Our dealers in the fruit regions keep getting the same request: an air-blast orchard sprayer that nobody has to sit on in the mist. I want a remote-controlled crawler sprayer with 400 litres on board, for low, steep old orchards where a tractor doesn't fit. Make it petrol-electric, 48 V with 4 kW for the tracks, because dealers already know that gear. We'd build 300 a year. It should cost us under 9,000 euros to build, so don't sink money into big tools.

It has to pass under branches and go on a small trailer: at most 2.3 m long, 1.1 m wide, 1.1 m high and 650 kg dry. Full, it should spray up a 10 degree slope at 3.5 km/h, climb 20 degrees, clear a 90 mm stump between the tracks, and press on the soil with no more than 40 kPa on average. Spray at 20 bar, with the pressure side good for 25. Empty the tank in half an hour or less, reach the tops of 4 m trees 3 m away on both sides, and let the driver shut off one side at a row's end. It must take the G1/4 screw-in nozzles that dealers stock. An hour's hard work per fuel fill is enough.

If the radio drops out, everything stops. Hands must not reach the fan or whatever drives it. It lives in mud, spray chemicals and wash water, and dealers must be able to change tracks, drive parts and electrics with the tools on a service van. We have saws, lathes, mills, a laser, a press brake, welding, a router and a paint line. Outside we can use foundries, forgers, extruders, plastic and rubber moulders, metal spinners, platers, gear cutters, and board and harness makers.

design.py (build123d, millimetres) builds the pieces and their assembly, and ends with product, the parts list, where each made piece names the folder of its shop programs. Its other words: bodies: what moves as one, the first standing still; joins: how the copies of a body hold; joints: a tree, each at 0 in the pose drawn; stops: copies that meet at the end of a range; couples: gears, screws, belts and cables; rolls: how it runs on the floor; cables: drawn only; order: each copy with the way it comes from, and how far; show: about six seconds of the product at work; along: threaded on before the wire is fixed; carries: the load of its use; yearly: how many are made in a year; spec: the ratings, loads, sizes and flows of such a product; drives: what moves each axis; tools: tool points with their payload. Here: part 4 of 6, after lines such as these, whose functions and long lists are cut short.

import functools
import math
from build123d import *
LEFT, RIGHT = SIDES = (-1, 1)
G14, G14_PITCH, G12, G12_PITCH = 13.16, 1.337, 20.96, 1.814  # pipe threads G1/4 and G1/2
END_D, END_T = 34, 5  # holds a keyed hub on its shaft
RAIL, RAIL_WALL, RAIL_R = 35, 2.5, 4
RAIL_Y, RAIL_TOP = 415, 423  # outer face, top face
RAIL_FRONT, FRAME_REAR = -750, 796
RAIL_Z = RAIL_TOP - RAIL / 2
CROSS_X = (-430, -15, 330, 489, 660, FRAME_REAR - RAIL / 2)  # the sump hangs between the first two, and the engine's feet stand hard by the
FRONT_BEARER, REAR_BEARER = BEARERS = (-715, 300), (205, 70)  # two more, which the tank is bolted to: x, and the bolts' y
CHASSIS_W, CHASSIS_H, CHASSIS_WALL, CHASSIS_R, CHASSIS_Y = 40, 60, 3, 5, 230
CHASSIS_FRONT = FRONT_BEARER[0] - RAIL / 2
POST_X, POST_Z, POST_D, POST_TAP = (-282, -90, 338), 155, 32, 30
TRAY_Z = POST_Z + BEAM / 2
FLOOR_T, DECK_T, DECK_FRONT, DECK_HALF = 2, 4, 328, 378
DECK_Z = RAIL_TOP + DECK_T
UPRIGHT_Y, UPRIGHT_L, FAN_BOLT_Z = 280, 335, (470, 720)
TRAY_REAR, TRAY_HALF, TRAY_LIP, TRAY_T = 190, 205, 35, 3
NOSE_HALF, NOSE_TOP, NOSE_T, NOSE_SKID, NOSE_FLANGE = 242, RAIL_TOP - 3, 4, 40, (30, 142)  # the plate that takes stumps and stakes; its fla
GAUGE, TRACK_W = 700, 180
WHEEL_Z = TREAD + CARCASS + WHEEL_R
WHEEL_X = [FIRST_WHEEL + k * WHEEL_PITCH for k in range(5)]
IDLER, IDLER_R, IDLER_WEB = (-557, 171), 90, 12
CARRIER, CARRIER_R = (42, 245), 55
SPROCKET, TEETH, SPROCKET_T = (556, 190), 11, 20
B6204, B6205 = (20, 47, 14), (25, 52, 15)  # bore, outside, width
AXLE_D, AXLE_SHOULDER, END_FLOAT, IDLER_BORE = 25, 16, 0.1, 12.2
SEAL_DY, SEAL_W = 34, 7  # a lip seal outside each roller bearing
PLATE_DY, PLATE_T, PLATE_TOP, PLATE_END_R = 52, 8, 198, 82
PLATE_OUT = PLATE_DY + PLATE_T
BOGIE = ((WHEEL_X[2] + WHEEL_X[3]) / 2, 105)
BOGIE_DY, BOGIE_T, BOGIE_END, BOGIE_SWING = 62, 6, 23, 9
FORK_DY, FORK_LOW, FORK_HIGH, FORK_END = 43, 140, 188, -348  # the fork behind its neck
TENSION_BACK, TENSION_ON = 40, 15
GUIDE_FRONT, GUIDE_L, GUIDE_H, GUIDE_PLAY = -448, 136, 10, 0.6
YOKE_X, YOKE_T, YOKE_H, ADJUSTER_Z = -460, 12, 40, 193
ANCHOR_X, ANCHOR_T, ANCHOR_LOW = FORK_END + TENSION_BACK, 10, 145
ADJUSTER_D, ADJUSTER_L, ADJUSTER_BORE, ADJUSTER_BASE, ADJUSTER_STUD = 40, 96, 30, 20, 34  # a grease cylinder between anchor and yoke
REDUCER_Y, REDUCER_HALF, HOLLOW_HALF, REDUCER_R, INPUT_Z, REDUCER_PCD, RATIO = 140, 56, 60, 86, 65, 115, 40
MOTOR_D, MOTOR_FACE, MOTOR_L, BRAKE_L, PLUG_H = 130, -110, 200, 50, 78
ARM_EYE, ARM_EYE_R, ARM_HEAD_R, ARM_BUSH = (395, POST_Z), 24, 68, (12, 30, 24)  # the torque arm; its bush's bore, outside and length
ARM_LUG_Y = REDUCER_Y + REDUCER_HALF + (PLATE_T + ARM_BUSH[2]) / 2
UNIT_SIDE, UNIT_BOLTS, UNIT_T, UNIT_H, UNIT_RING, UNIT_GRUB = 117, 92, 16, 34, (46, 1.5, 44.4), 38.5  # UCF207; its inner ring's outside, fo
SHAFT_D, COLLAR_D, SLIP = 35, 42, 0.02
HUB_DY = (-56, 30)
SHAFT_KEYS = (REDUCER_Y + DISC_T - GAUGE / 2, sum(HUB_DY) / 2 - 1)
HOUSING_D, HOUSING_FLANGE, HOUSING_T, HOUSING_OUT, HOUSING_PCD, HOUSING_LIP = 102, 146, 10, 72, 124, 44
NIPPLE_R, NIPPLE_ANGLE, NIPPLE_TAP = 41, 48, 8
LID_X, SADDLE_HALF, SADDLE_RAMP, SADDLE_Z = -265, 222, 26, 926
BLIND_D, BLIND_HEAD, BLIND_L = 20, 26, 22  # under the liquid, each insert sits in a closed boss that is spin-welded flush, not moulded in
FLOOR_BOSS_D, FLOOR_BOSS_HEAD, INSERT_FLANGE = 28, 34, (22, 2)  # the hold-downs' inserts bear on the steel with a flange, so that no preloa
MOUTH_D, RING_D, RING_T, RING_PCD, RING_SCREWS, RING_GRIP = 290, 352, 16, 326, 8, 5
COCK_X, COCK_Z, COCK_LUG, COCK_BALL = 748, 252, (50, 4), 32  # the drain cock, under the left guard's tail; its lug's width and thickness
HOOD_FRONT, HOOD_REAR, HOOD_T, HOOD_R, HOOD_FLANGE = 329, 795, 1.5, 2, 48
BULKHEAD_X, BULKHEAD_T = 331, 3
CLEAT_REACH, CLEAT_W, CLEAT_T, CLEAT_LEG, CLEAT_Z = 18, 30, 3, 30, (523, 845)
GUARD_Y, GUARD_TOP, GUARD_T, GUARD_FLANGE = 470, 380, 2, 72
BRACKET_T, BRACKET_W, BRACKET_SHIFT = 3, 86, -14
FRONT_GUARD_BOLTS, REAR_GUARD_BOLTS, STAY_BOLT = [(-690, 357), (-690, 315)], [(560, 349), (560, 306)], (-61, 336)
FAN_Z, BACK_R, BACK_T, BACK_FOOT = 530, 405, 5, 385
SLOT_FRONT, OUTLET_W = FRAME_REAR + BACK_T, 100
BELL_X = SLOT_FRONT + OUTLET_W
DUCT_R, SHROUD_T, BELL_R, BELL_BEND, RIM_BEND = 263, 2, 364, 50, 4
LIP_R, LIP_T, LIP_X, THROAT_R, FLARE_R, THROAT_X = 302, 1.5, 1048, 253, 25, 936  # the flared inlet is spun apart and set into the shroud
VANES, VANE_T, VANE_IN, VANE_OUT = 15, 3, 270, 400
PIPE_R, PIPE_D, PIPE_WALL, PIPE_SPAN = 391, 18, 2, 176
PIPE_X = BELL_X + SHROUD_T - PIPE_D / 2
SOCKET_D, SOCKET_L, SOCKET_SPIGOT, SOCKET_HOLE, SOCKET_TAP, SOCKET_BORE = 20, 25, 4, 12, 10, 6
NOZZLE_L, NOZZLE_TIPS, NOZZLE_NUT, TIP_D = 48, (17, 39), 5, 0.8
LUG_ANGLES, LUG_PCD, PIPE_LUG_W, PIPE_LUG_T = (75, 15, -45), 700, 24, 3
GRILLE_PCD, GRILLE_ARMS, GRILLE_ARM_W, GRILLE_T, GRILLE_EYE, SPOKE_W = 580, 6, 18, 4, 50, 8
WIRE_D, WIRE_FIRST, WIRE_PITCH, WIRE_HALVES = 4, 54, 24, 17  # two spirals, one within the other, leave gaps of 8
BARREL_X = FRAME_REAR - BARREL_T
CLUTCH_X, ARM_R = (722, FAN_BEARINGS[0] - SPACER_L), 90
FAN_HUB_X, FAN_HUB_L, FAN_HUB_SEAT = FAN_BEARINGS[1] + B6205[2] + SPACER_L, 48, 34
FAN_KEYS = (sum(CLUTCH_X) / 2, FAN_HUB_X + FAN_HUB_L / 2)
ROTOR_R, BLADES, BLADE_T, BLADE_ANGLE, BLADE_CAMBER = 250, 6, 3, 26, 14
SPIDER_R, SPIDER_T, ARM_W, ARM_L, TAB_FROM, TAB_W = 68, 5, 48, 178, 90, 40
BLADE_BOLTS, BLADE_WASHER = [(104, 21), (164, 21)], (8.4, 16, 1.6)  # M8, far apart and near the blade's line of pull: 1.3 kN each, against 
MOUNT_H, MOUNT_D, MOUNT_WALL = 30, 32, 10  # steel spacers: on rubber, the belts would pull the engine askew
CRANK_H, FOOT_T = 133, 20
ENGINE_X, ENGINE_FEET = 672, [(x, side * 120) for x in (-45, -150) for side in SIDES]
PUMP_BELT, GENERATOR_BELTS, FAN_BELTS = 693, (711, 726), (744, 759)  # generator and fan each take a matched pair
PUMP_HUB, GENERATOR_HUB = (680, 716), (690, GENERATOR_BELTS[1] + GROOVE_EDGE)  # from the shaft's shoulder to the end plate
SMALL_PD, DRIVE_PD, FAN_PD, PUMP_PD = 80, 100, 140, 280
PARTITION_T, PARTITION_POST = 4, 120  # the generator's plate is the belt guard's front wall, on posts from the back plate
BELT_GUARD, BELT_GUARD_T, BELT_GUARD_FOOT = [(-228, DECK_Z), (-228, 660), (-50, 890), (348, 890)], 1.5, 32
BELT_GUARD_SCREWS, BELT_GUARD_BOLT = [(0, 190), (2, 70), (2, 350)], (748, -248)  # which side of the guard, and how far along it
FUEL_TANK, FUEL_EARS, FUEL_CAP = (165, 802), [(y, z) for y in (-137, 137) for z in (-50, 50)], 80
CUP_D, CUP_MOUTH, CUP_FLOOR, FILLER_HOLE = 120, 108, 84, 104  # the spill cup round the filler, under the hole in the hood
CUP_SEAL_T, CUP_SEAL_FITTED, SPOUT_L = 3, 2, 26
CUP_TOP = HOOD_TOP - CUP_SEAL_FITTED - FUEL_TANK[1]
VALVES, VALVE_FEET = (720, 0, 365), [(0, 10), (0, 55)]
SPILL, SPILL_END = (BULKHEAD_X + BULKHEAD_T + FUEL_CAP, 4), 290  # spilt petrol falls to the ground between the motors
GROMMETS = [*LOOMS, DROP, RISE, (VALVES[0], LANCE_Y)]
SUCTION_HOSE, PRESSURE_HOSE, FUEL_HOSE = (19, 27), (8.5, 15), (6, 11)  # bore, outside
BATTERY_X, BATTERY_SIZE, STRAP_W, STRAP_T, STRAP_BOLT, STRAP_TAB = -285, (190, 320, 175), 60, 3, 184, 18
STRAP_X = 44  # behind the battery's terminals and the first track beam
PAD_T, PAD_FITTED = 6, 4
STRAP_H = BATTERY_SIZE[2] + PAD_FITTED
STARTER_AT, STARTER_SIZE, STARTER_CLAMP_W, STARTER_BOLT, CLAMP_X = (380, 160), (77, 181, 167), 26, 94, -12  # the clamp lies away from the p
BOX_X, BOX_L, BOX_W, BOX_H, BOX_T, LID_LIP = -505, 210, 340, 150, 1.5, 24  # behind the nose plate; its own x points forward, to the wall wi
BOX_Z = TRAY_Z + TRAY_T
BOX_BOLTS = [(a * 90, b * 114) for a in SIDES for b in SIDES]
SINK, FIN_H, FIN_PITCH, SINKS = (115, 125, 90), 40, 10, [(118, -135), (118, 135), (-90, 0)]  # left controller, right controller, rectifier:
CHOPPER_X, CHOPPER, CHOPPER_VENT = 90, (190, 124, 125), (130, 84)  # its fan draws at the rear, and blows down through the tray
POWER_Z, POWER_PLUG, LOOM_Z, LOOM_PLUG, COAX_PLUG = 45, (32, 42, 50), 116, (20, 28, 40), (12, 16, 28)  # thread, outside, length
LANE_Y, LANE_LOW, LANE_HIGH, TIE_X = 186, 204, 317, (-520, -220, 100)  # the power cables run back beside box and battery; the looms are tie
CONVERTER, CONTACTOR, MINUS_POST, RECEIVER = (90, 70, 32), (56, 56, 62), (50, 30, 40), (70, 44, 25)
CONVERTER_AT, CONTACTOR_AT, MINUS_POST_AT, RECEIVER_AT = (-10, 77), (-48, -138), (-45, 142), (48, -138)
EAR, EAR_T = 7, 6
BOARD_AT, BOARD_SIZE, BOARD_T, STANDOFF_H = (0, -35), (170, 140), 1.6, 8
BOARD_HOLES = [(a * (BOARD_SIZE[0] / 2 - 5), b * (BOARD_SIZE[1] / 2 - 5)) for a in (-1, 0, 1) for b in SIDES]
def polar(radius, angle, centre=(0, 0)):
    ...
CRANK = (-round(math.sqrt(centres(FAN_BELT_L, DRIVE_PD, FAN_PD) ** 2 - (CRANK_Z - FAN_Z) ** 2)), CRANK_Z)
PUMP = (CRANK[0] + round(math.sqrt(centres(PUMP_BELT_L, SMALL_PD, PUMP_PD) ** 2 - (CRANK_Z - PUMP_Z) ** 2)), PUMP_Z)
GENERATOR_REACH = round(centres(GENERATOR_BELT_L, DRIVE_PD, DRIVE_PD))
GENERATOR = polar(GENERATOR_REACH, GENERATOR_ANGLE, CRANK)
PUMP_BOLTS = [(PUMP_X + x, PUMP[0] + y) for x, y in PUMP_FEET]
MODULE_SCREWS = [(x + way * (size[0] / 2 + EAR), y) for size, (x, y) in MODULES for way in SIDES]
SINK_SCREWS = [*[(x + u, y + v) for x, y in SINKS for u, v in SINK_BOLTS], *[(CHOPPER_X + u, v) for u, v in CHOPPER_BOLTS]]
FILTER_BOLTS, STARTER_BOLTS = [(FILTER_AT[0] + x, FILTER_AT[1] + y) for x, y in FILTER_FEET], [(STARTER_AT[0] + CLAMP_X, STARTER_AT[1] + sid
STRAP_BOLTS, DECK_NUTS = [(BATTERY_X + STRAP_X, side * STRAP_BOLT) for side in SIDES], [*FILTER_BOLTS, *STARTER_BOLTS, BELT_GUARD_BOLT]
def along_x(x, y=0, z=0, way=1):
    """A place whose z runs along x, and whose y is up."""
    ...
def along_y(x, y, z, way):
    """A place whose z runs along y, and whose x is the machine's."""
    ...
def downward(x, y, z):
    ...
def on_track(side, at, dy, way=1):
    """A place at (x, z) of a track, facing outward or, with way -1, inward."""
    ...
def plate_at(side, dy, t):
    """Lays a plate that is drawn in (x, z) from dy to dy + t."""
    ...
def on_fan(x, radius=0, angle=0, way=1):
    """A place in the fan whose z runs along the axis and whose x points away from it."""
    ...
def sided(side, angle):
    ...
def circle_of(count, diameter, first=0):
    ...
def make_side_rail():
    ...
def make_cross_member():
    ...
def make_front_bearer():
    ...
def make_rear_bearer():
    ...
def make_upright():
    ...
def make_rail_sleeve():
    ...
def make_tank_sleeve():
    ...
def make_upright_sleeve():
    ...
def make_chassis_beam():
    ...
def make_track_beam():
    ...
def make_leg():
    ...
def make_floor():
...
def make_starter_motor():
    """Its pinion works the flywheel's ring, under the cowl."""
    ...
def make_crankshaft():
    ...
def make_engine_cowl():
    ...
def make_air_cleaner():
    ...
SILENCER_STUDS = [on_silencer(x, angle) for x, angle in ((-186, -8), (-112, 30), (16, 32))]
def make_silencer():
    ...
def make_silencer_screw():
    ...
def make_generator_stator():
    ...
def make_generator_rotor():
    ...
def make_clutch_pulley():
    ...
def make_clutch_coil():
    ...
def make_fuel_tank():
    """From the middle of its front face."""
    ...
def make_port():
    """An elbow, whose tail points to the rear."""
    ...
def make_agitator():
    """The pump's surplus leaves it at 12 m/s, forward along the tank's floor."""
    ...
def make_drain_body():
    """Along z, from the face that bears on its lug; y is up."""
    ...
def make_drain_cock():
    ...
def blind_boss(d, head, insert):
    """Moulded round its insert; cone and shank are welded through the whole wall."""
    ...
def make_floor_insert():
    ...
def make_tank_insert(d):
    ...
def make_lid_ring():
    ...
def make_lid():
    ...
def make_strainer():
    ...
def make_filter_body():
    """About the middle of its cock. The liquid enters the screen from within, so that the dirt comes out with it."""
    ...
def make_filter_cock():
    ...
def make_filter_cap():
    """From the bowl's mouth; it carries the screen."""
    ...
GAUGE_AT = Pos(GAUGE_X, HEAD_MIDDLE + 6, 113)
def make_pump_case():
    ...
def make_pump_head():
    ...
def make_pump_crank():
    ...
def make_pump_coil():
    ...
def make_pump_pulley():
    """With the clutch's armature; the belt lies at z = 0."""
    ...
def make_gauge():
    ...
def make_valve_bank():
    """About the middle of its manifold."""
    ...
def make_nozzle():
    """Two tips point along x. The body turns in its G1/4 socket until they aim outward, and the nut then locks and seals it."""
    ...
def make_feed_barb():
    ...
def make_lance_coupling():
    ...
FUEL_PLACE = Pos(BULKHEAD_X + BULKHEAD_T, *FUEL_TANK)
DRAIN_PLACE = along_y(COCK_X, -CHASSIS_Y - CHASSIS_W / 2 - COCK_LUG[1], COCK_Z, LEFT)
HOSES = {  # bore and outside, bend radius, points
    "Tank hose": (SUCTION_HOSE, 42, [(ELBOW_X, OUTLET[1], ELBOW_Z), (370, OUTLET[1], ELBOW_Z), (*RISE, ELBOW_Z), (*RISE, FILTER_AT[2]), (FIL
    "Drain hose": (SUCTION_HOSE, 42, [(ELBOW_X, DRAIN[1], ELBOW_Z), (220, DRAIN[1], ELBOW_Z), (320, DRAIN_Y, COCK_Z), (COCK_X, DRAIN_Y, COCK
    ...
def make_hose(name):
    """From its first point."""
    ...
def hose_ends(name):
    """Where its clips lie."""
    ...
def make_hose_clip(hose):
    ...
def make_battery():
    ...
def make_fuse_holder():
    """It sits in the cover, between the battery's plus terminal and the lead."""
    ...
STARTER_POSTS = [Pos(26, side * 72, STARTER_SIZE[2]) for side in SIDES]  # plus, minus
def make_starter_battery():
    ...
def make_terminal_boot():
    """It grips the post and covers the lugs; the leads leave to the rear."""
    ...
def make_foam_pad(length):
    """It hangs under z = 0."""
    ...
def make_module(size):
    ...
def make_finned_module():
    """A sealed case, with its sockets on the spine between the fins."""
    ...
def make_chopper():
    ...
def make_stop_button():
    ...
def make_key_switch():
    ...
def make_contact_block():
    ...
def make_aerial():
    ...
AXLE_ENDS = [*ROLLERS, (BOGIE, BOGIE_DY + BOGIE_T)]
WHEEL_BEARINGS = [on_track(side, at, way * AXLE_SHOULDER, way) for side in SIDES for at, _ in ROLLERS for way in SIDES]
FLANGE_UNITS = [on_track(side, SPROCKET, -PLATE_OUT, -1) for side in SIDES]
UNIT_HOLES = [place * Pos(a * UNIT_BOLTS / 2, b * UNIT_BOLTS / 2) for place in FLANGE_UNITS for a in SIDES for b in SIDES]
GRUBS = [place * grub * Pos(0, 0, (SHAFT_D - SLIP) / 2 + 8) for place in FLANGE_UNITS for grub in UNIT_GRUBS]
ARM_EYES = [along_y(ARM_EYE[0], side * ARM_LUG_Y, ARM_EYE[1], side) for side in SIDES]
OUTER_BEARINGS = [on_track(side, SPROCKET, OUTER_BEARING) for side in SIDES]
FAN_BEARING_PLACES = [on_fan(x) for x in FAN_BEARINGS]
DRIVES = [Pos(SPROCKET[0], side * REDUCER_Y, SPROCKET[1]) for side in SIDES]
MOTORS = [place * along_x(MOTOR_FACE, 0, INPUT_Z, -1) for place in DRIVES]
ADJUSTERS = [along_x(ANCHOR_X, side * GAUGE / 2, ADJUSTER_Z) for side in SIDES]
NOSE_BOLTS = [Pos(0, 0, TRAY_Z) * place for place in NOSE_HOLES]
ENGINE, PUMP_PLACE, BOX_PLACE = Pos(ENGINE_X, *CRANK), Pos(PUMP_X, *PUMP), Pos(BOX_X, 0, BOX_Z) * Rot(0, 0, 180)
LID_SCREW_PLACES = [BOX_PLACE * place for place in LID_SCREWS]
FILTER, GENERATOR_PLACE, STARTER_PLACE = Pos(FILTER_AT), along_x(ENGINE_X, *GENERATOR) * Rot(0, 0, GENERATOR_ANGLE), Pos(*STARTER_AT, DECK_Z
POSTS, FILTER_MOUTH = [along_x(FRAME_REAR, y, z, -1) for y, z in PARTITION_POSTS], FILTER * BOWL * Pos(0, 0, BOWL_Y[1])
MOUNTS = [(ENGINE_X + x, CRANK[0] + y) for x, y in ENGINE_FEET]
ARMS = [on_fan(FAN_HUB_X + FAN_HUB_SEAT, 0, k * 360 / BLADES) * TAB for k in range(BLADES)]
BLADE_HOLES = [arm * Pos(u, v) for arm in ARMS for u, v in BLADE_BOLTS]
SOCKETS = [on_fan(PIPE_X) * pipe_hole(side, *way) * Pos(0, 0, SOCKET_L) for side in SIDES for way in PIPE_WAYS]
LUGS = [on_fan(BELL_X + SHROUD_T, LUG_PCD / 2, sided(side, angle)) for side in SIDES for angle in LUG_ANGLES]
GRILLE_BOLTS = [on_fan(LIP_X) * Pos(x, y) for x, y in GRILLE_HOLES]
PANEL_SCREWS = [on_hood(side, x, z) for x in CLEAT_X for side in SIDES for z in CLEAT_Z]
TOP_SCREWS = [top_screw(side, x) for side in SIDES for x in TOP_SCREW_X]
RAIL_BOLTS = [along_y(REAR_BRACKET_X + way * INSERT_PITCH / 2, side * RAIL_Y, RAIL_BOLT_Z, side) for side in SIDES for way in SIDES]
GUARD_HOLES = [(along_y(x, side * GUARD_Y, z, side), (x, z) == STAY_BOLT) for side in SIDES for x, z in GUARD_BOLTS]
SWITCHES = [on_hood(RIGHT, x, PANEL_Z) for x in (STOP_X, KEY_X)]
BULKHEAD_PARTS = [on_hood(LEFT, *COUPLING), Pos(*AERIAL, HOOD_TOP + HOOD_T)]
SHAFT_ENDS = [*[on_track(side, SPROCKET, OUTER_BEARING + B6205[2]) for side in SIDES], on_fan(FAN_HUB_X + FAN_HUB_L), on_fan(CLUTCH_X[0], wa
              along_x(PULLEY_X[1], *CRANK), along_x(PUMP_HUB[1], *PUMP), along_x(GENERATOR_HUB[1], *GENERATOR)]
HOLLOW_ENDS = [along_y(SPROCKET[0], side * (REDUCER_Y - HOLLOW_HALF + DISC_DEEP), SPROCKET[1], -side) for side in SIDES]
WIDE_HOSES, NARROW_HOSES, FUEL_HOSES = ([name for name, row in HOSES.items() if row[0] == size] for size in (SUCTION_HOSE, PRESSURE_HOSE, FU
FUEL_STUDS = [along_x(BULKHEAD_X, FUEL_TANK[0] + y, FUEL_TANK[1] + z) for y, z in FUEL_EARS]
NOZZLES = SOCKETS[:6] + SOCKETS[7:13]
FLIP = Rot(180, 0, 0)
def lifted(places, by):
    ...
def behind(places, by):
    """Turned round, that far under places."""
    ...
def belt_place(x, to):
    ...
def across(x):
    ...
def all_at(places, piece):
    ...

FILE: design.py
if __name__ == "__main__":
    assembly = Compound(children=[
        *all_at([along_x(RAIL_FRONT, side * (RAIL_Y - RAIL / 2), RAIL_Z) for side in SIDES], make_side_rail()),  # Side rail
        *all_at([across(x) for x in CROSS_X], make_cross_member()),  # Cross member
        across(FRONT_BEARER[0]) * make_front_bearer(),  # Front bearer-1
        across(REAR_BEARER[0]) * make_rear_bearer(),  # Rear bearer-1
        *all_at([along_x(CHASSIS_FRONT, side * CHASSIS_Y, RAIL_TOP - RAIL - CHASSIS_H / 2) for side in SIDES], make_chassis_beam()),  # Chassis beam
        *all_at([Pos(x, side * CHASSIS_Y, TRAY_Z) for side in SIDES for x in POST_X], make_leg()),  # Leg
        *all_at([along_y(x, PLATE_OUT - GAUGE / 2, POST_Z, RIGHT) for x in POST_X], make_track_beam()),  # Track beam
        *all_at([Pos(CROSS_X[-1], side * UPRIGHT_Y, DECK_Z) for side in SIDES], make_upright()),  # Upright
        *all_at(lifted(RAIL_BOLTS, -RAIL), make_rail_sleeve()),  # Rail sleeve
        *all_at(lifted(FLOOR_INSERTS, FLOOR_T), make_tank_sleeve()),  # Tank sleeve
        *all_at([on_fan(FRAME_REAR - RAIL) * Pos(u, v) for u, v in FAN_BOLTS], make_upright_sleeve()),  # Upright sleeve
        Pos(0, 0, RAIL_TOP) * make_floor(),  # Floor-1
        Pos(0, 0, RAIL_TOP) * make_deck(),  # Deck-1
        along_x(BULKHEAD_X) * make_bulkhead(),  # Bulkhead-1
        Pos(0, 0, TRAY_Z) * make_tray(),  # Tray-1
        Pos(0, 0, TRAY_Z) * make_nose_plate(),  # Nose plate-1
        *all_at(behind(NOSE_BOLTS, TRAY_T), make_clinch_nut(6)),  # Nose nut
        *all_at(lifted(NOSE_BOLTS, NOSE_T), make_bolt(6, 16)),  # Nose bolt
        DRAIN_PLACE * Pos(0, 0, -COCK_LUG[1]) * make_drain_lug(),  # Drain lug-1
        *all_at([Pos(STAY_BOLT[0], 0, 0) * Rot(0, 0, 90 - 90 * side) for side in SIDES], make_guard_stay()),  # Guard stay
        *all_at([along_x(RAIL_FRONT, side * (RAIL_Y - RAIL / 2), RAIL_Z, -1) for side in SIDES], make_rail_plug()),  # Rail plug
        *all_at([plate_at(side, -PLATE_OUT, PLATE_T) for side in SIDES], make_inner_plate()),  # Inner plate
        *all_at([plate_at(side, PLATE_DY, PLATE_T) for side in SIDES], make_outer_plate()),  # Outer plate
        *all_at([on_track(side, (x, POST_Z), -PLATE_DY) for side in SIDES for x in POST_X], make_post()),  # Post
        *all_at([on_track(side, (x, POST_Z), PLATE_OUT) for side in SIDES for x in POST_X], ring(17, 50, 3)),  # Plate washer
        *all_at([on_track(side, (x, POST_Z), PLATE_OUT + 3) for side in SIDES for x in POST_X], make_bolt(16, 35)),  # Plate bolt
        *all_at([plate_at(side, ARM_LUG_Y - GAUGE / 2, PLATE_T) for side in SIDES], make_arm_lug()),  # Arm lug
        *all_at([along_x(GUIDE_FRONT, side * (GAUGE / 2 + way * (PLATE_DY - PLATE_T / 2)), z) for side in SIDES for way in SIDES
                 for z in (FORK_LOW - GUIDE_PLAY - GUIDE_H / 2, FORK_HIGH + GUIDE_PLAY + GUIDE_H / 2)], make_guide_strip()),  # Guide strip
        *all_at([along_x(ANCHOR_X + ANCHOR_T * (side == LEFT), side * GAUGE / 2, 0, side) for side in SIDES], make_screw_anchor()),  # Screw anchor
        *all_at([on_track(side, (x, WHEEL_Z), 0) for side in SIDES for x in WHEEL_X], make_road_wheel()),  # Road wheel
        *all_at([on_track(side, IDLER, 0) for side in SIDES], make_idler()),  # Idler
        *all_at([on_track(side, CARRIER, 0) for side in SIDES], make_carrier_roller()),  # Carrier roller
        *all_at([on_track(side, at, 0) for side in SIDES for at, end in AXLE_ENDS if end == PLATE_OUT], make_wheel_axle()),  # Wheel axle
        *all_at([on_track(side, at, 0) for side in SIDES for at, end in AXLE_ENDS if end > PLATE_OUT], make_bogie_axle()),  # Bogie axle
        *all_at([on_track(side, IDLER, 0) for side in SIDES], make_idler_axle()),  # Idler axle
        *all_at(WHEEL_BEARINGS, make_inner_ring(B6204)),  # Wheel bearing inner ring
        *all_at(WHEEL_BEARINGS, make_outer_ring(B6204)),  # Wheel bearing outer ring
        *all_at(lifted(WHEEL_BEARINGS, B6204[2] + 0.05), make_circlip(B6204[1])),  # Wheel circlip
        *all_at(behind(WHEEL_BEARINGS, AXLE_SHOULDER - SEAL_DY - SEAL_W), make_wheel_seal()),  # Wheel seal
        *all_at([on_track(side, at, way * end, way) for side in SIDES for at, end in AXLE_ENDS if at != IDLER for way in SIDES], make_flange_bolt(20)),  # Axle bolt
        *all_at([on_track(side, IDLER, -FORK_DY - PLATE_T, -1) for side in SIDES], make_bolt(12, 130)),  # Idler bolt
        *all_at([on_track(side, IDLER, FORK_DY + PLATE_T) for side in SIDES], make_lock_nut(12)),  # Idler nut
        *all_at([Pos(BOGIE[0], 0, BOGIE[1]) * plate_at(side, dy, BOGIE_T) for side in SIDES for dy in (-BOGIE_DY - BOGIE_T, BOGIE_DY)], make_bogie_plate()),  # Bogie plate
        *all_at([on_track(side, BOGIE, way * PLATE_OUT, way) for side in SIDES for way in SIDES], make_bush()),  # Bogie bush
        *all_at([plate_at(side, dy, PLATE_T) for side in SIDES for dy in (-FORK_DY - PLATE_T, FORK_DY)], make_fork_cheek()),  # Fork cheek
        *all_at(lifted(ADJUSTERS, YOKE_X - ANCHOR_X), make_yoke()),  # Yoke
        *all_at(ADJUSTERS, make_adjuster_barrel()),  # Adjuster barrel
        *all_at(ADJUSTERS, make_adjuster_rod()),  # Adjuster rod
        *all_at([place * GREASE_PORT * Rot(0, 0, 90 - 90 * side) for place, side in zip(ADJUSTERS, SIDES)], make_grease_valve()),  # Grease valve
        *all_at(lifted(ADJUSTERS, ANCHOR_T), make_lock_nut(16)),  # Adjuster nut
        *all_at([along_y(0, side * GAUGE / 2, 0, LEFT) for side in SIDES], make_track()),  # Track
        *all_at([on_track(side, SPROCKET, 0) for side in SIDES], make_sprocket()),  # Sprocket
        *all_at([on_track(side, SPROCKET, 0) for side in SIDES], make_sprocket_hub()),  # Sprocket hub
        *all_at([on_track(side, SPROCKET, 0) for side in SIDES], make_sprocket_shaft()),  # Sprocket shaft
        *all_at([on_track(side, SPROCKET, SPROCKET_T / 2) * Pos(u, v) for side in SIDES for u, v in SPROCKET_BOLTS], make_bolt(10, 30)),  # Sprocket bolt
        *all_at([on_track(side, SPROCKET, 0) * key_seat(SHAFT_D, z) for side in SIDES for z in SHAFT_KEYS], make_key(SHAFT_D)),  # Drive key
        *all_at([on_fan(0) * key_seat(B6205[0], x) for x in FAN_KEYS], make_key(B6205[0])),  # Key
        *all_at(FLANGE_UNITS, make_unit_housing()),  # Flange bearing housing
        *all_at(FLANGE_UNITS, make_unit_ring()),  # Flange bearing inner ring
        *all_at(GRUBS, make_grub_screw()),  # Grub screw
        *all_at(behind(UNIT_HOLES, PLATE_T), make_bolt(12, 45)),  # Flange bearing bolt
        *all_at(lifted(UNIT_HOLES, UNIT_T), make_lock_nut(12)),  # Flange bearing nut
        *all_at([*[on_track(side, SPROCKET, HUB_DY[1]) for side in SIDES], on_fan(FAN_HUB_X, way=-1), on_fan(CLUTCH_X[1])], make_spacer()),  # Spacer
        *all_at([on_track(side, SPROCKET, 0) * Rot(0, 0, 45 * side - 45) for side in SIDES], make_bearing_housing()),  # Bearing housing
        *all_at([on_track(side, SPROCKET, PLATE_OUT) * Pos(u, v) for side in SIDES for u, v in circle_of(4, HOUSING_PCD)], make_bolt(10, 20)),  # Housing bolt
        *all_at([on_track(side, SPROCKET, HOUSING_OUT - 3) * Rot(0, 0, 45 * side - 45) * Pos(polar(NIPPLE_R, NIPPLE_ANGLE)) for side in SIDES], make_grease_nipple()),  # Grease nipple
        *all_at(OUTER_BEARINGS + FAN_BEARING_PLACES, make_inner_ring(B6205)),  # Shaft bearing inner ring
        *all_at(OUTER_BEARINGS + FAN_BEARING_PLACES, make_outer_ring(B6205)),  # Shaft bearing outer ring
        *all_at(behind(OUTER_BEARINGS + FAN_BEARING_PLACES[:1], 0.05), make_circlip(B6205[1])),  # Shaft circlip
        *all_at(SHAFT_ENDS, make_end_plate()),  # End plate
        *all_at(lifted(SHAFT_ENDS, END_T) + HOLLOW_ENDS, make_bolt(10, 25)),  # End bolt
        *all_at(DRIVES, make_reducer_case()),  # Reducer case
        *all_at([place * along_y(0, 0, 0, side) for place, side in zip(DRIVES, SIDES)], make_reducer_wheel()),  # Reducer wheel
        *all_at(MOTORS, make_motor_stator()),  # Motor stator
        *all_at(MOTORS, make_motor_rotor()),  # Motor rotor
        *all_at(lifted(MOTORS, MOTOR_L), make_motor_brake()),  # Motor brake
        *all_at([place * along_y(u, side * (REDUCER_HALF + PLATE_T), v, side) for place, side in zip(DRIVES, SIDES) for u, v in circle_of(4, REDUCER_PCD, 45)], make_bolt(8, 20)),  # Reducer bolt
        *all_at([Pos(SPROCKET[0], 0, SPROCKET[1]) * plate_at(side, REDUCER_Y + REDUCER_HALF - GAUGE / 2, PLATE_T) for side in SIDES], make_torque_arm()),  # Torque arm
        *all_at(lifted(ARM_EYES, -ARM_BUSH[2] / 2), make_arm_bush()),  # Arm bush
        *all_at(behind(ARM_EYES, ARM_BUSH[2]), make_bolt(12, 50)),  # Arm bolt
        *all_at(lifted(ARM_EYES, PLATE_T), make_lock_nut(12)),  # Arm nut
        make_tank(),  # Tank-1
        *all_at(PILLAR_INSERTS, blind_boss(BLIND_D, BLIND_HEAD, make_tank_insert(8))),  # Tank boss
        *all_at(PILLAR_INSERTS, make_tank_insert(8)),  # Tank insert
        *all_at(FLOOR_INSERTS, blind_boss(FLOOR_BOSS_D, FLOOR_BOSS_HEAD, make_floor_insert())),  # Floor boss
        *all_at(FLOOR_INSERTS, make_floor_insert()),  # Floor insert
        *all_at(RING_INSERTS, make_tank_insert(5)),  # Ring insert
        *all_at(lifted(FLOOR_INSERTS, FLOOR_T + RAIL), ring(8.4, 21, 4)),  # Tank washer
        *all_at(lifted(FLOOR_INSERTS, FLOOR_T + RAIL + 4), make_bolt(8, 55)),  # Tank bolt
        *all_at(lifted(PILLAR_INSERTS[:4], BRACKET_T), make_bolt(8, 16)),  # Bracket bolt
        *all_at(PILLAR_INSERTS[4:], make_bolt(8, 12)),  # Pillar bolt
        *all_at(PORTS[:2], make_port()),  # Tank port
        PORTS[2] * make_agitator(),  # Agitator jet-1
        DRAIN_PLACE * make_drain_body(),  # Drain cock body-1
        DRAIN_PLACE * make_drain_cock(),  # Drain cock-1
        behind([DRAIN_PLACE], COCK_LUG[1])[0] * make_nut(G12, 8, 27),  # Drain nut-1
        Pos(LID_X, 0, SADDLE_Z) * make_lid_ring(),  # Lid ring-1
        *all_at(lifted(RING_INSERTS, RING_GRIP), make_pan_screw(5, 12, 9.5)),  # Ring screw
        Pos(LID_X, 0, SADDLE_Z - 18) * make_strainer(),  # Strainer-1
        Pos(LID_X, 0, SADDLE_Z + RING_T) * make_lid(),  # Lid-1
        make_left_hood_side(),  # Left hood side-1
        make_right_hood_side(),  # Right hood side-1
        make_hood_top(),  # Hood top-1
        *all_at([*[place * Pos(0, 0, -HOOD_T) * Rot(0, 0, 180 * (k > 3)) for k, place in enumerate(PANEL_SCREWS)], *GUARD_CLEATS], make_cleat()),  # Cleat
        *all_at(PANEL_SCREWS, make_bolt(6, 12)),  # Panel bolt
        *all_at(lifted(TOP_SCREWS, HOOD_T), make_bolt(6, 12)),  # Top bolt
        *all_at(behind(TOP_SCREWS, HOOD_T), make_clinch_nut(6)),  # Hood nut
        *all_at(behind(PANEL_SCREWS, HOOD_T + CLEAT_T) + behind(GUARD_CLEATS, CLEAT_T), make_clinch_nut(6)),  # Cleat nut
        make_left_guard(),  # Left guard-1
        make_right_guard(),  # Right guard-1
        make_left_front_bracket(),  # Left front bracket-1
        make_right_front_bracket(),  # Right front bracket-1
        make_left_rear_bracket(),  # Left rear bracket-1
        make_right_rear_bracket(),  # Right rear bracket-1
        *all_at([place * Pos(0, 0, 0 if stay else BRACKET_T) for place, stay in GUARD_HOLES], make_bolt(8, 16)),  # Guard bolt
        *all_at([place * Pos(0, 0, -GUARD_T - BRACKET_T * stay) * FLIP for place, stay in GUARD_HOLES], make_lock_nut(8)),  # Guard nut
        *all_at(lifted(RAIL_BOLTS, BRACKET_T), make_bolt(8, 50)),  # Rail bolt
        *all_at(behind(RAIL_BOLTS, RAIL), make_lock_nut(8)),  # Rail nut
        on_fan(FRAME_REAR) * make_back_plate(),  # Back plate-1
        *all_at([*[on_fan(SLOT_FRONT) * Pos(u, v) for u, v in BACK_NUTS], *[downward(x, y, RAIL_TOP) for x, y in PUMP_BOLTS]], make_nut(10, 8, 17)),  # Weld nut
        *all_at([on_fan(FRAME_REAR - RAIL) * Pos(u, v) * FLIP for u, v in FAN_BOLTS], make_bolt(10, 50)),  # Fan bolt
        on_fan(SLOT_FRONT) * make_cone(),  # Cone-1
        *all_at([on_fan(SLOT_FRONT, 0, 90 + k * 360 / VANES) * Rot(90, 0, 0) for k in range(VANES)], make_vane()),  # Vane
        *all_at([on_fan(SLOT_FRONT, 0, 90 + (k + 0.5) * 360 / VANES) for k in range(VANES)], make_outlet_grid()),  # Outlet grid
        on_fan(BELL_X) * make_shroud(),  # Shroud-1
        on_fan(THROAT_X) * make_shroud_lip(),  # Shroud lip-1
        on_fan(BARREL_X) * make_fan_housing(),  # Fan housing-1
        *all_at([on_fan(BARREL_X) * Pos(u, v) * FLIP for u, v in BARREL_BOLTS], make_bolt(10, 25)),  # Fan housing bolt
        on_fan(0) * make_fan_shaft(),  # Fan shaft-1
        on_fan(FAN_HUB_X) * make_fan_hub(),  # Fan hub-1
        on_fan(FAN_HUB_X + FAN_HUB_SEAT) * make_spider(),  # Spider-1
        *all_at([on_fan(FAN_HUB_X + FAN_HUB_SEAT + SPIDER_T) * Pos(u, v) for u, v in SPIDER_BOLTS], make_bolt(10, 16)),  # Spider bolt
        *all_at(ARMS, make_blade()),  # Blade
        *all_at(lifted(BLADE_HOLES, SPIDER_T), make_bolt(8, 25)),  # Blade bolt
        *all_at(behind(BLADE_HOLES, BLADE_T), ring(*BLADE_WASHER)),  # Blade washer
        *all_at(behind(BLADE_HOLES, BLADE_T + BLADE_WASHER[2]), make_lock_nut(8)),  # Blade nut
        on_fan(0) * make_clutch_pulley(),  # Clutch pulley-1
        on_fan(0) * make_clutch_coil(),  # Clutch coil-1
        on_fan(CLUTCH_X[1] - 4, ARM_R, 90, -1) * make_bolt(10, 40),  # Clutch arm bolt-1
        on_fan(LIP_X) * make_grille_star(),  # Grille star-1
        *all_at([on_fan(LIP_X - WIRE_D / 2, 0, angle) for angle in (30, 210)], make_grille_wire()),  # Grille wire
        *all_at(behind(GRILLE_BOLTS, LIP_T), make_bolt(6, 20)),  # Grille bolt
        *all_at(lifted(GRILLE_BOLTS, GRILLE_T), make_lock_nut(6)),  # Grille nut
        on_fan(PIPE_X) * make_left_nozzle_pipe(),  # Left nozzle pipe-1
        on_fan(PIPE_X) * make_right_nozzle_pipe(),  # Right nozzle pipe-1
        *all_at([on_fan(PIPE_X, PIPE_R, sided(side, 0) + way * PIPE_SPAN / 2) * Rot(-90 * way, 0, 0) for side in SIDES for way in SIDES], make_pipe_cap()),  # Pipe cap
        *all_at(SOCKETS, make_nozzle_socket()),  # Nozzle socket
        *all_at(NOZZLES, make_nozzle()),  # Nozzle
        *all_at(NOZZLES, make_nut(G14, NOZZLE_NUT, 17)),  # Nozzle nut
        *all_at(SOCKETS[6::7], make_feed_barb()),  # Feed barb
        *all_at(LUGS, make_pipe_lug()),  # Pipe lug
        *all_at(lifted(LUGS, PIPE_LUG_T), make_bolt(8, 16)),  # Pipe bolt
        *all_at(behind(LUGS, SHROUD_T), make_nut(8, 6.5, 14)),  # Pipe nut
        ENGINE * make_engine_block(),  # Engine block-1
        ENGINE * along_x(0) * make_crankshaft(),  # Crankshaft-1
        ENGINE * make_engine_cowl(),  # Engine cowl-1
        ENGINE * make_air_cleaner(),  # Air cleaner-1
        ENGINE * make_starter_motor(),  # Starter motor-1
        ENGINE * make_silencer(),  # Silencer-1
        *all_at([ENGINE * place for place in SILENCER_STUDS], make_silencer_screw()),  # Silencer guard stud
        *all_at([ENGINE * place for place in COVER_SCREWS], make_silencer_screw()),  # Rocker cover screw
        *all_at([ENGINE * STUB * Pos(0, 0, z) * Rot(0, 0, 150) for z in (10, 26)], make_hose_clip(SUCTION_HOSE)),  # Silencer clamp
        *all_at([Pos(x, y, DECK_Z) for x, y in MOUNTS], make_engine_spacer()),  # Engine spacer
        *all_at([*[downward(x, y, RAIL_TOP) for x, y in MOUNTS], *[Pos(x, y, DECK_Z + 12) for x, y in PUMP_BOLTS],
                 *[GENERATOR_PLACE * Pos(u, v, PARTITION_T) for u, v in GENERATOR_BOLTS]], ring(10.5, 20, 2)),  # Slot washer
        *all_at([downward(x, y, RAIL_TOP - 2) for x, y in MOUNTS], make_bolt(10, 70)),  # Engine bolt
        *all_at([Pos(x, y, DECK_Z + MOUNT_H + FOOT_T) for x, y in MOUNTS], make_lock_nut(10)),  # Engine nut
        along_x(0, *CRANK) * make_engine_pulley(),  # Engine pulley-1
        *all_at(POSTS, make_partition_post()),  # Partition post

        along_x(ENGINE_X) * make_generator_plate(),  # Generator plate-1
        *all_at(lifted(POSTS, PARTITION_POST + PARTITION_T), make_bolt(10, 20)),  # Partition bolt
        make_belt_guard(),  # Belt guard-1
        *all_at(lifted([*GUARD_CLEATS, Pos(*BELT_GUARD_BOLT, DECK_Z)], BELT_GUARD_T), make_bolt(6, 12)),  # Belt guard bolt
        *all_at([GENERATOR_PLACE * Pos(u, v, PARTITION_T + 2) for u, v in GENERATOR_BOLTS], make_bolt(10, 20)),  # Generator bolt
        GENERATOR_PLACE * make_generator_stator(),  # Generator stator-1
        GENERATOR_PLACE * make_generator_rotor(),  # Generator rotor-1
        GENERATOR_PLACE * Pos(0, 0, GENERATOR_BELTS[0] - ENGINE_X) * make_pulley(DRIVE_PD, GENERATOR_BELTS, GENERATOR_HUB, 44),  # Generator pulley-1
        PUMP_PLACE * make_pump_case(),  # Pump case-1
        PUMP_PLACE * make_pump_head(),  # Pump head-1
        PUMP_PLACE * along_x(0) * make_pump_crank(),  # Pump crank-1
        PUMP_PLACE * along_x(0) * make_pump_coil(),  # Pump clutch coil-1
        along_x(PUMP_BELT, *PUMP) * make_pump_pulley(),  # Pump pulley-1
        PUMP_PLACE * GAUGE_AT * make_gauge(),  # Pressure gauge-1
        *all_at([Pos(x, y, DECK_Z + 14) for x, y in PUMP_BOLTS], make_bolt(10, 30)),  # Pump bolt
        *all_at([belt_place(x, (0, FAN_Z)) for x in FAN_BELTS], make_v_belt(DRIVE_PD, FAN_PD, math.dist(CRANK, (0, FAN_Z)))),  # Fan belt
        belt_place(PUMP_BELT, PUMP) * make_v_belt(SMALL_PD, PUMP_PD, math.dist(CRANK, PUMP)),  # Pump belt-1
        *all_at([belt_place(x, GENERATOR) for x in GENERATOR_BELTS], make_v_belt(DRIVE_PD, DRIVE_PD, GENERATOR_REACH)),  # Generator belt
        FUEL_PLACE * make_fuel_tank(),  # Fuel tank-1
        FUEL_PLACE * Pos(FUEL_CAP, 0, CUP_TOP) * ring(CUP_MOUTH, CUP_D, CUP_SEAL_T),  # Cup seal-1
        *all_at(FUEL_STUDS, make_stud()),  # Fuel tank stud
        *all_at(lifted(FUEL_STUDS, BULKHEAD_T + 3), make_lock_nut(6)),  # Fuel tank nut
        FILTER * make_filter_body(),  # Filter body-1
        FILTER * make_filter_cock(),  # Filter cock-1
        FILTER_MOUTH * make_filter_cap(),  # Filter cap-1
        *all_at([Pos(x, y, DECK_Z + 6) for x, y in FILTER_BOLTS], make_bolt(6, 16)),  # Filter bolt
        *all_at([downward(x, y, RAIL_TOP) for x, y in DECK_NUTS], make_clinch_nut(6)),  # Deck nut
        Pos(VALVES) * make_valve_bank(),  # Valve bank-1
        *all_at([Pos(VALVES[0] + x, VALVES[1] + y, DECK_Z) for x, y in VALVE_FEET], make_bolt(6, 16)),  # Valve bolt
        Pos(HOSES["Tank hose"][2][0]) * make_hose("Tank hose"),  # Tank hose-1
        Pos(HOSES["Drain hose"][2][0]) * make_hose("Drain hose"),  # Drain hose-1
        Pos(HOSES["Suction hose"][2][0]) * make_hose("Suction hose"),  # Suction hose-1
        Pos(HOSES["Return hose"][2][0]) * make_hose("Return hose"),  # Return hose-1
        Pos(HOSES["Delivery hose"][2][0]) * make_hose("Delivery hose"),  # Delivery hose-1
        Pos(HOSES["Lance hose"][2][0]) * make_hose("Lance hose"),  # Lance hose-1
        Pos(HOSES["Left feed hose"][2][0]) * make_hose("Left feed hose"),  # Left feed hose-1
        Pos(HOSES["Right feed hose"][2][0]) * make_hose("Right feed hose"),  # Right feed hose-1
        Pos(HOSES["Fuel hose"][2][0]) * make_hose("Fuel hose"),  # Fuel hose-1
        Pos(HOSES["Spill hose"][2][0]) * make_hose("Spill hose"),  # Spill hose-1
        *all_at([place * Rot(0, 0, 90) for name in FUEL_HOSES for place in hose_ends(name)], make_hose_clip(FUEL_HOSE)),  # Fuel hose clip
        *all_at([place for name in WIDE_HOSES for place in hose_ends(name)], make_hose_clip(SUCTION_HOSE)),  # Wide hose clip
        *all_at([place for name in NARROW_HOSES for place in hose_ends(name)], make_hose_clip(PRESSURE_HOSE)),  # Narrow hose clip
        BULKHEAD_PARTS[0] * make_lance_coupling(),  # Lance coupling-1
        BULKHEAD_PARTS[1] * make_aerial(),  # Aerial-1
        *all_at(behind(BULKHEAD_PARTS, HOOD_T), make_nut(16, 5, 22)),  # Panel nut
        SWITCHES[0] * make_stop_button(),  # Stop button-1
        SWITCHES[1] * make_key_switch(),  # Key switch-1
        behind(SWITCHES, HOOD_T)[0] * make_contact_block(),  # Stop contacts-1
        behind(SWITCHES, HOOD_T)[1] * make_contact_block(),  # Contact block-1
        *all_at([Pos(x, y, RAIL_TOP) for x, y in GROMMETS], make_grommet()),  # Grommet
        Pos(*SPILL, RAIL_TOP) * make_spill_grommet(),  # Spill grommet-1
        *all_at([along_x(x, side * CHASSIS_Y, RAIL_TOP - RAIL - CHASSIS_H / 2, side) for side in SIDES for x in TIE_X], make_cable_tie()),  # Cable tie
        Pos(BATTERY_X, 0, BOX_Z) * make_battery(),  # Battery-1
        Pos(BATTERY_X, 0, BOX_Z) * make_fuse_holder(),  # Fuse holder-1
        Pos(BATTERY_X, 0, BOX_Z) * make_battery_strap(),  # Battery strap-1
        Pos(BATTERY_X + STRAP_X, 0, BOX_Z + STRAP_H) * make_foam_pad(280),  # Battery pad-1
        *all_at([Pos(BATTERY_X, 0, BOX_Z + STRAP_H - 11) * place for side in SIDES for place in (along_x(side * (BATTERY_SIZE[0] / 2 + PAD_FITTED), way=side),
                 along_y(STRAP_X, side * (BATTERY_SIZE[1] / 2 + PAD_FITTED), 0, side))], make_foam_pad(12)),  # Battery buffer
        *all_at([downward(x, y, TRAY_Z) for x, y in STRAP_BOLTS], make_bolt(6, 12)),  # Strap bolt
        *all_at([Pos(x, y, BOX_Z + STRAP_T) for x, y in STRAP_BOLTS], make_clinch_nut(6)),  # Strap nut
        STARTER_PLACE * make_starter_battery(),  # Starter battery-1
        *all_at([STARTER_PLACE * place for place in STARTER_POSTS], make_terminal_boot()),  # Terminal boot
        STARTER_PLACE * Pos(0, 0, STARTER_SIZE[2]) * make_starter_clamp(),  # Starter clamp-1
        *all_at([Pos(x, y, DECK_Z + STARTER_SIZE[2] + STRAP_T) for x, y in STARTER_BOLTS], make_bolt(6, 180)),  # Starter clamp bolt
        BOX_PLACE * make_control_box(),  # Control box-1
        *all_at([BOX_PLACE * along_y(0, side * (BOX_W - BOX_T) / 2 + BOX_T / 2, 0, LEFT) for side in SIDES], make_box_end()),  # Box end
        BOX_PLACE * make_box_lid(),  # Box lid-1
        BOX_PLACE * Pos(0, 0, BOX_H - 1) * make_lid_gasket(),  # Lid gasket-1
        *all_at(lifted(LID_SCREW_PLACES, BOX_T), make_pan_screw(4, 8)),  # Lid screw
        *all_at(behind(LID_SCREW_PLACES, BOX_T), make_clinch_nut(4)),  # Lid nut
        *all_at([BOX_PLACE * Pos(x, y, BOX_T) for x, y in BOX_BOLTS], make_clinch_nut(6)),  # Box nut
        *all_at([BOX_PLACE * downward(x, y, -TRAY_T) for x, y in BOX_BOLTS], make_bolt(6, 12)),  # Box bolt
        *all_at([BOX_PLACE * place for place in POWER_PLUGS], make_plug(POWER_PLUG)),  # Power plug
        *all_at([BOX_PLACE * place for place in behind(POWER_PLUGS, BOX_T)], make_nut(POWER_PLUG[0], 6, 40)),  # Power plug nut
        *all_at([BOX_PLACE * place for place in LOOM_PLUGS], make_plug(LOOM_PLUG)),  # Loom plug
        *all_at([BOX_PLACE * place for place in behind(LOOM_PLUGS, BOX_T)], make_nut(LOOM_PLUG[0], 6, 26)),  # Plug nut
        BOX_PLACE * COAX * make_plug(COAX_PLUG),  # Aerial plug-1
        BOX_PLACE * behind([COAX], BOX_T)[0] * make_nut(COAX_PLUG[0], 4, 16),  # Aerial plug nut-1
        *all_at([Pos(x, y, BOX_Z) for x, y in SINKS[:2]], make_finned_module()),  # Motor controller
        Pos(*SINKS[2], BOX_Z) * make_finned_module(),  # Rectifier-1
        Pos(CHOPPER_X, 0, BOX_Z) * make_chopper(),  # Brake chopper-1
        *all_at([downward(x, y, TRAY_Z) for x, y in SINK_SCREWS], make_bolt(6, 12)),  # Controller bolt
        BOX_PLACE * Pos(*CONVERTER_AT, BOX_T) * make_module(CONVERTER),  # Converter-1
        BOX_PLACE * Pos(*CONTACTOR_AT, BOX_T) * make_module(CONTACTOR),  # Contactor-1
        BOX_PLACE * Pos(*MINUS_POST_AT, BOX_T) * make_module(MINUS_POST),  # Minus post-1
        BOX_PLACE * Pos(*RECEIVER_AT, BOX_T) * make_module(RECEIVER),  # Receiver-1
        *all_at([BOX_PLACE * Pos(x, y, BOX_T + EAR_T) for x, y in MODULE_SCREWS], make_pan_screw(4, 10)),  # Module screw
        *all_at([BOX_PLACE * downward(x, y, 0) for x, y in MODULE_SCREWS], make_clinch_nut(4)),  # Module nut
        BOX_PLACE * Pos(*BOARD_AT, STANDOFF_H) * make_control_board(),  # Control board-1
        *all_at([BOX_PLACE * Pos(*BOARD_AT) * Pos(x, y) for x, y in BOARD_HOLES], ring(3, 4.2, STANDOFF_H)),  # Standoff
        *all_at([BOX_PLACE * Pos(*BOARD_AT) * Pos(x, y, STANDOFF_H + BOARD_T) for x, y in BOARD_HOLES], make_pan_screw(3, 6, 5.6)),  # Board screw
    ])


# The product


def copy(name, *numbers):
    return [f"{name}-{n}" for n in numbers]


def copies(name, count, first=1):
    return copy(name, *range(first, first + count))


def made(name, material, finish, **more):
    return {name: {"folder": name.lower().replace(" ", "_"), "material": material, "finish": finish, **more}}


def bought(name, what, finish="zinc steel", material=None, grams=None, threads=(), **more):
    given = {"material": material, "grams": grams, "threads": list(threads)}
    return {name: {"bought": what, "finish": finish, **{key: value for key, value in given.items() if value}, **more}}


def thread(d, pitch, place, length, male=False):
    """A thread that runs down from place."""
    return {"male": male, "d": d, "pitch": pitch, "from": list(place.position), "to": list((place * Pos(0, 0, -length)).position)}


WHITE, HOOD_GREEN, GUARD_GREEN, TANK_GREEN, DARK, BLACK = "#d9dade paint", "#0c9850 paint", "#1c8a26 paint", "#1c7a49 plastic", "#2c2e30 paint", "blackened steel"
S235, S355, C45, DC01, STAINLESS = "mild steel S235", "structural steel S355", "steel C45", "steel DC01", "stainless steel 304"
GEAR_MOTOR = "helical-bevel gearbox size 75, 40:1, 350 N m, hollow shaft 35 with fixing disc, with brushless motor 48 V 2 kW from 3000 to 4500 rpm, Hall sensors and 12 V spring brake 6 N m"
PETROL_ENGINE = "petrol engine 500 cc, 12 kW at 3600 rpm, 11 kW continuous, shaft 25 mm, geared electric starter 12 V 0.8 kW with relay, throttle actuator, ignition relay, low-oil switch"
ALTERNATOR = "permanent-magnet generator 48 V 5 kW, three-phase"
PLUNGER_PUMP = "three-plunger spray pump 36 l/min 25 bar, with regulator, air chamber and electromagnetic clutch 12 V 40 W with SPA pulley 280"
FLANGE_UNIT, DRAIN_COCK = "square flange bearing UCF207, bore 35, with two grub screws M8", "drain cock with bulkhead neck G1/2 and a tail for hose 19 at each end"
BLIND_BOSS = "flush spin-weld boss 20 x 22, closed end, with moulded-in brass insert M8"
FLOOR_BOSS = "flush spin-weld boss 28 x 22, closed end, with moulded-in flanged brass insert M8, flange 22"
ADJUSTER = f"grease track adjuster, cylinder bore {ADJUSTER_BORE}, stroke {TENSION_BACK + TENSION_ON}, 400 bar, studs M16, with check and release valve and nipple"
BATTERY = "sealed lead-acid battery pack 48 V 20 Ah, with a 200 A fuse on its plus terminal and a two-core lead"
CLUTCH, SUCTION_FILTER = "electromagnetic clutch 12 V 40 W 50 N m with twin SPA pulley 140, bore 25", "suction filter, 50 mesh, with shut-off cock and sealed screw cap, hose 19"
MADE = [
    (S235, WHITE, ["Side rail", "Cross member", "Front bearer", "Rear bearer", "Drain lug", "Chassis beam", "Leg", "Track beam", "Upright", "Floor", "Deck", "Bulkhead", "Tray", "Guard stay", "Arm lug", "Guide strip",
                   "Rail sleeve", "Tank sleeve", "Upright sleeve", "Post", "Cleat", "Left front bracket", "Right front bracket", "Left rear bracket", "Right rear bracket", "Back plate", "Vane", "Outlet grid", "Grille star", "Grille wire"]),
    (S355, WHITE, ["Inner plate", "Outer plate", "Bogie plate", "Fork cheek", "Yoke", "Screw anchor", "Nose plate"]),
    (DC01, WHITE, ["Shroud", "Shroud lip", "Cone"]),
    (DC01, HOOD_GREEN, ["Left hood side", "Right hood side", "Hood top"]),
    (DC01, GUARD_GREEN, ["Left guard", "Right guard"]),
    (DC01, "grey paint", ["Control box", "Box end", "Box lid", "Battery strap", "Starter clamp"]),
    (DC01, DARK, ["Belt guard"]),
    (S355, DARK, ["Generator plate", "Torque arm", "Bearing housing"]),
    (S355, "zinc steel", ["End plate", "Engine spacer", "Spider"]),
    ("wear steel 450 HB", DARK, ["Sprocket"]),
    ("cast iron", "#55585b paint", ["Road wheel"]),
    ("cast iron", DARK, ["Idler", "Carrier roller", "Fan housing"]),
    (C45, "zinc steel", ["Wheel axle", "Bogie axle", "Idler axle", "Sprocket shaft", "Sprocket hub", "Spacer", "Fan shaft", "Fan hub", "Engine pulley"]),
    (STAINLESS, "stainless steel", ["Left nozzle pipe", "Right nozzle pipe", "Pipe cap", "Pipe lug", "Nozzle socket"]),
    ("aluminium 5052-H32", "aluminium", ["Blade"]),
    ("HDPE", TANK_GREEN, ["Tank"]),
    ("foam", "black", ["Lid gasket"]),
    ("FR4", "green", ["Control board"]),
]
STANDARD = {
    "ISO7040 M16": ["Adjuster nut"], "ISO7089 M10": ["Slot washer"], "ISO7089 M8": ["Blade washer"],
    "ISO4017 M12x45": ["Flange bearing bolt"], "ISO4017 M12x50": ["Arm bolt"], "ISO7040 M12": ["Flange bearing nut", "Arm nut"],
    "ISO4017 M10x16": ["Spider bolt"], "ISO4017 M10x20": ["Generator bolt", "Partition bolt"], "ISO4017 M10x25": ["End bolt", "Fan housing bolt"],
    "ISO4017 M10x30": ["Sprocket bolt", "Pump bolt"], "ISO4017 M10x70": ["Engine bolt"], "ISO4017 M10x40": ["Clutch arm bolt"], "ISO4017 M10x50": ["Fan bolt"], "ISO7040 M10": ["Engine nut"],
    "ISO4017 M8x12": ["Pillar bolt"], "ISO4017 M8x20": ["Reducer bolt"], "ISO4017 M8x25": ["Blade bolt"], "ISO4017 M8x55": ["Tank bolt"],
    "ISO7040 M8": ["Guard nut", "Rail nut", "Blade nut"], "ISO4026 M8x8": ["Grub screw"],
    "STUD M6x16": ["Fuel tank stud"], "ISO4017 M6x12": ["Strap bolt", "Box bolt", "Controller bolt", "Belt guard bolt"], "ISO4017 M6x16": ["Filter bolt", "Nose bolt"],
    "ISO7040 M6": ["Grille nut", "Fuel tank nut"],
    "ISO7045 M4x8": ["Lid screw"], "ISO7045 M4x10": ["Module screw"], "ISO7045 M3x6": ["Board screw"], "STANDOFF M3x8": ["Standoff"],
    "CLINCH M4": ["Module nut", "Lid nut"], "CLINCH M6": ["Hood nut", "Cleat nut", "Deck nut", "Strap nut", "Box nut", "Nose nut"],
}
BLACKENED = {"ISO4017 M16x35": ["Plate bolt"], "ISO4017 M10x20": ["Housing bolt"], "ISO4017 M8x16": ["Bracket bolt", "Guard bolt", "Pipe bolt"], "ISO4017 M8x50": ["Rail bolt"],
             "ISO4017 M6x12": ["Panel bolt", "Top bolt"], "ISO4017 M6x20": ["Grille bolt"], "ISO7040 M12": ["Idler nut"]}
TRACK_CORD = "rubber track 180 x 55 x 52, steel cores and cords"
HOSE_KINDS = {SUCTION_HOSE: "moulded suction hose 19 x 27, reinforced", PRESSURE_HOSE: "spray hose 8.5 x 15, braided, 40 bar", FUEL_HOSE: "fuel hose 6 x 11, braided"}
PIPE_THREAD = thread(G14, G14_PITCH, Pos(), SOCKET_TAP - 1, True)
pieces = {}
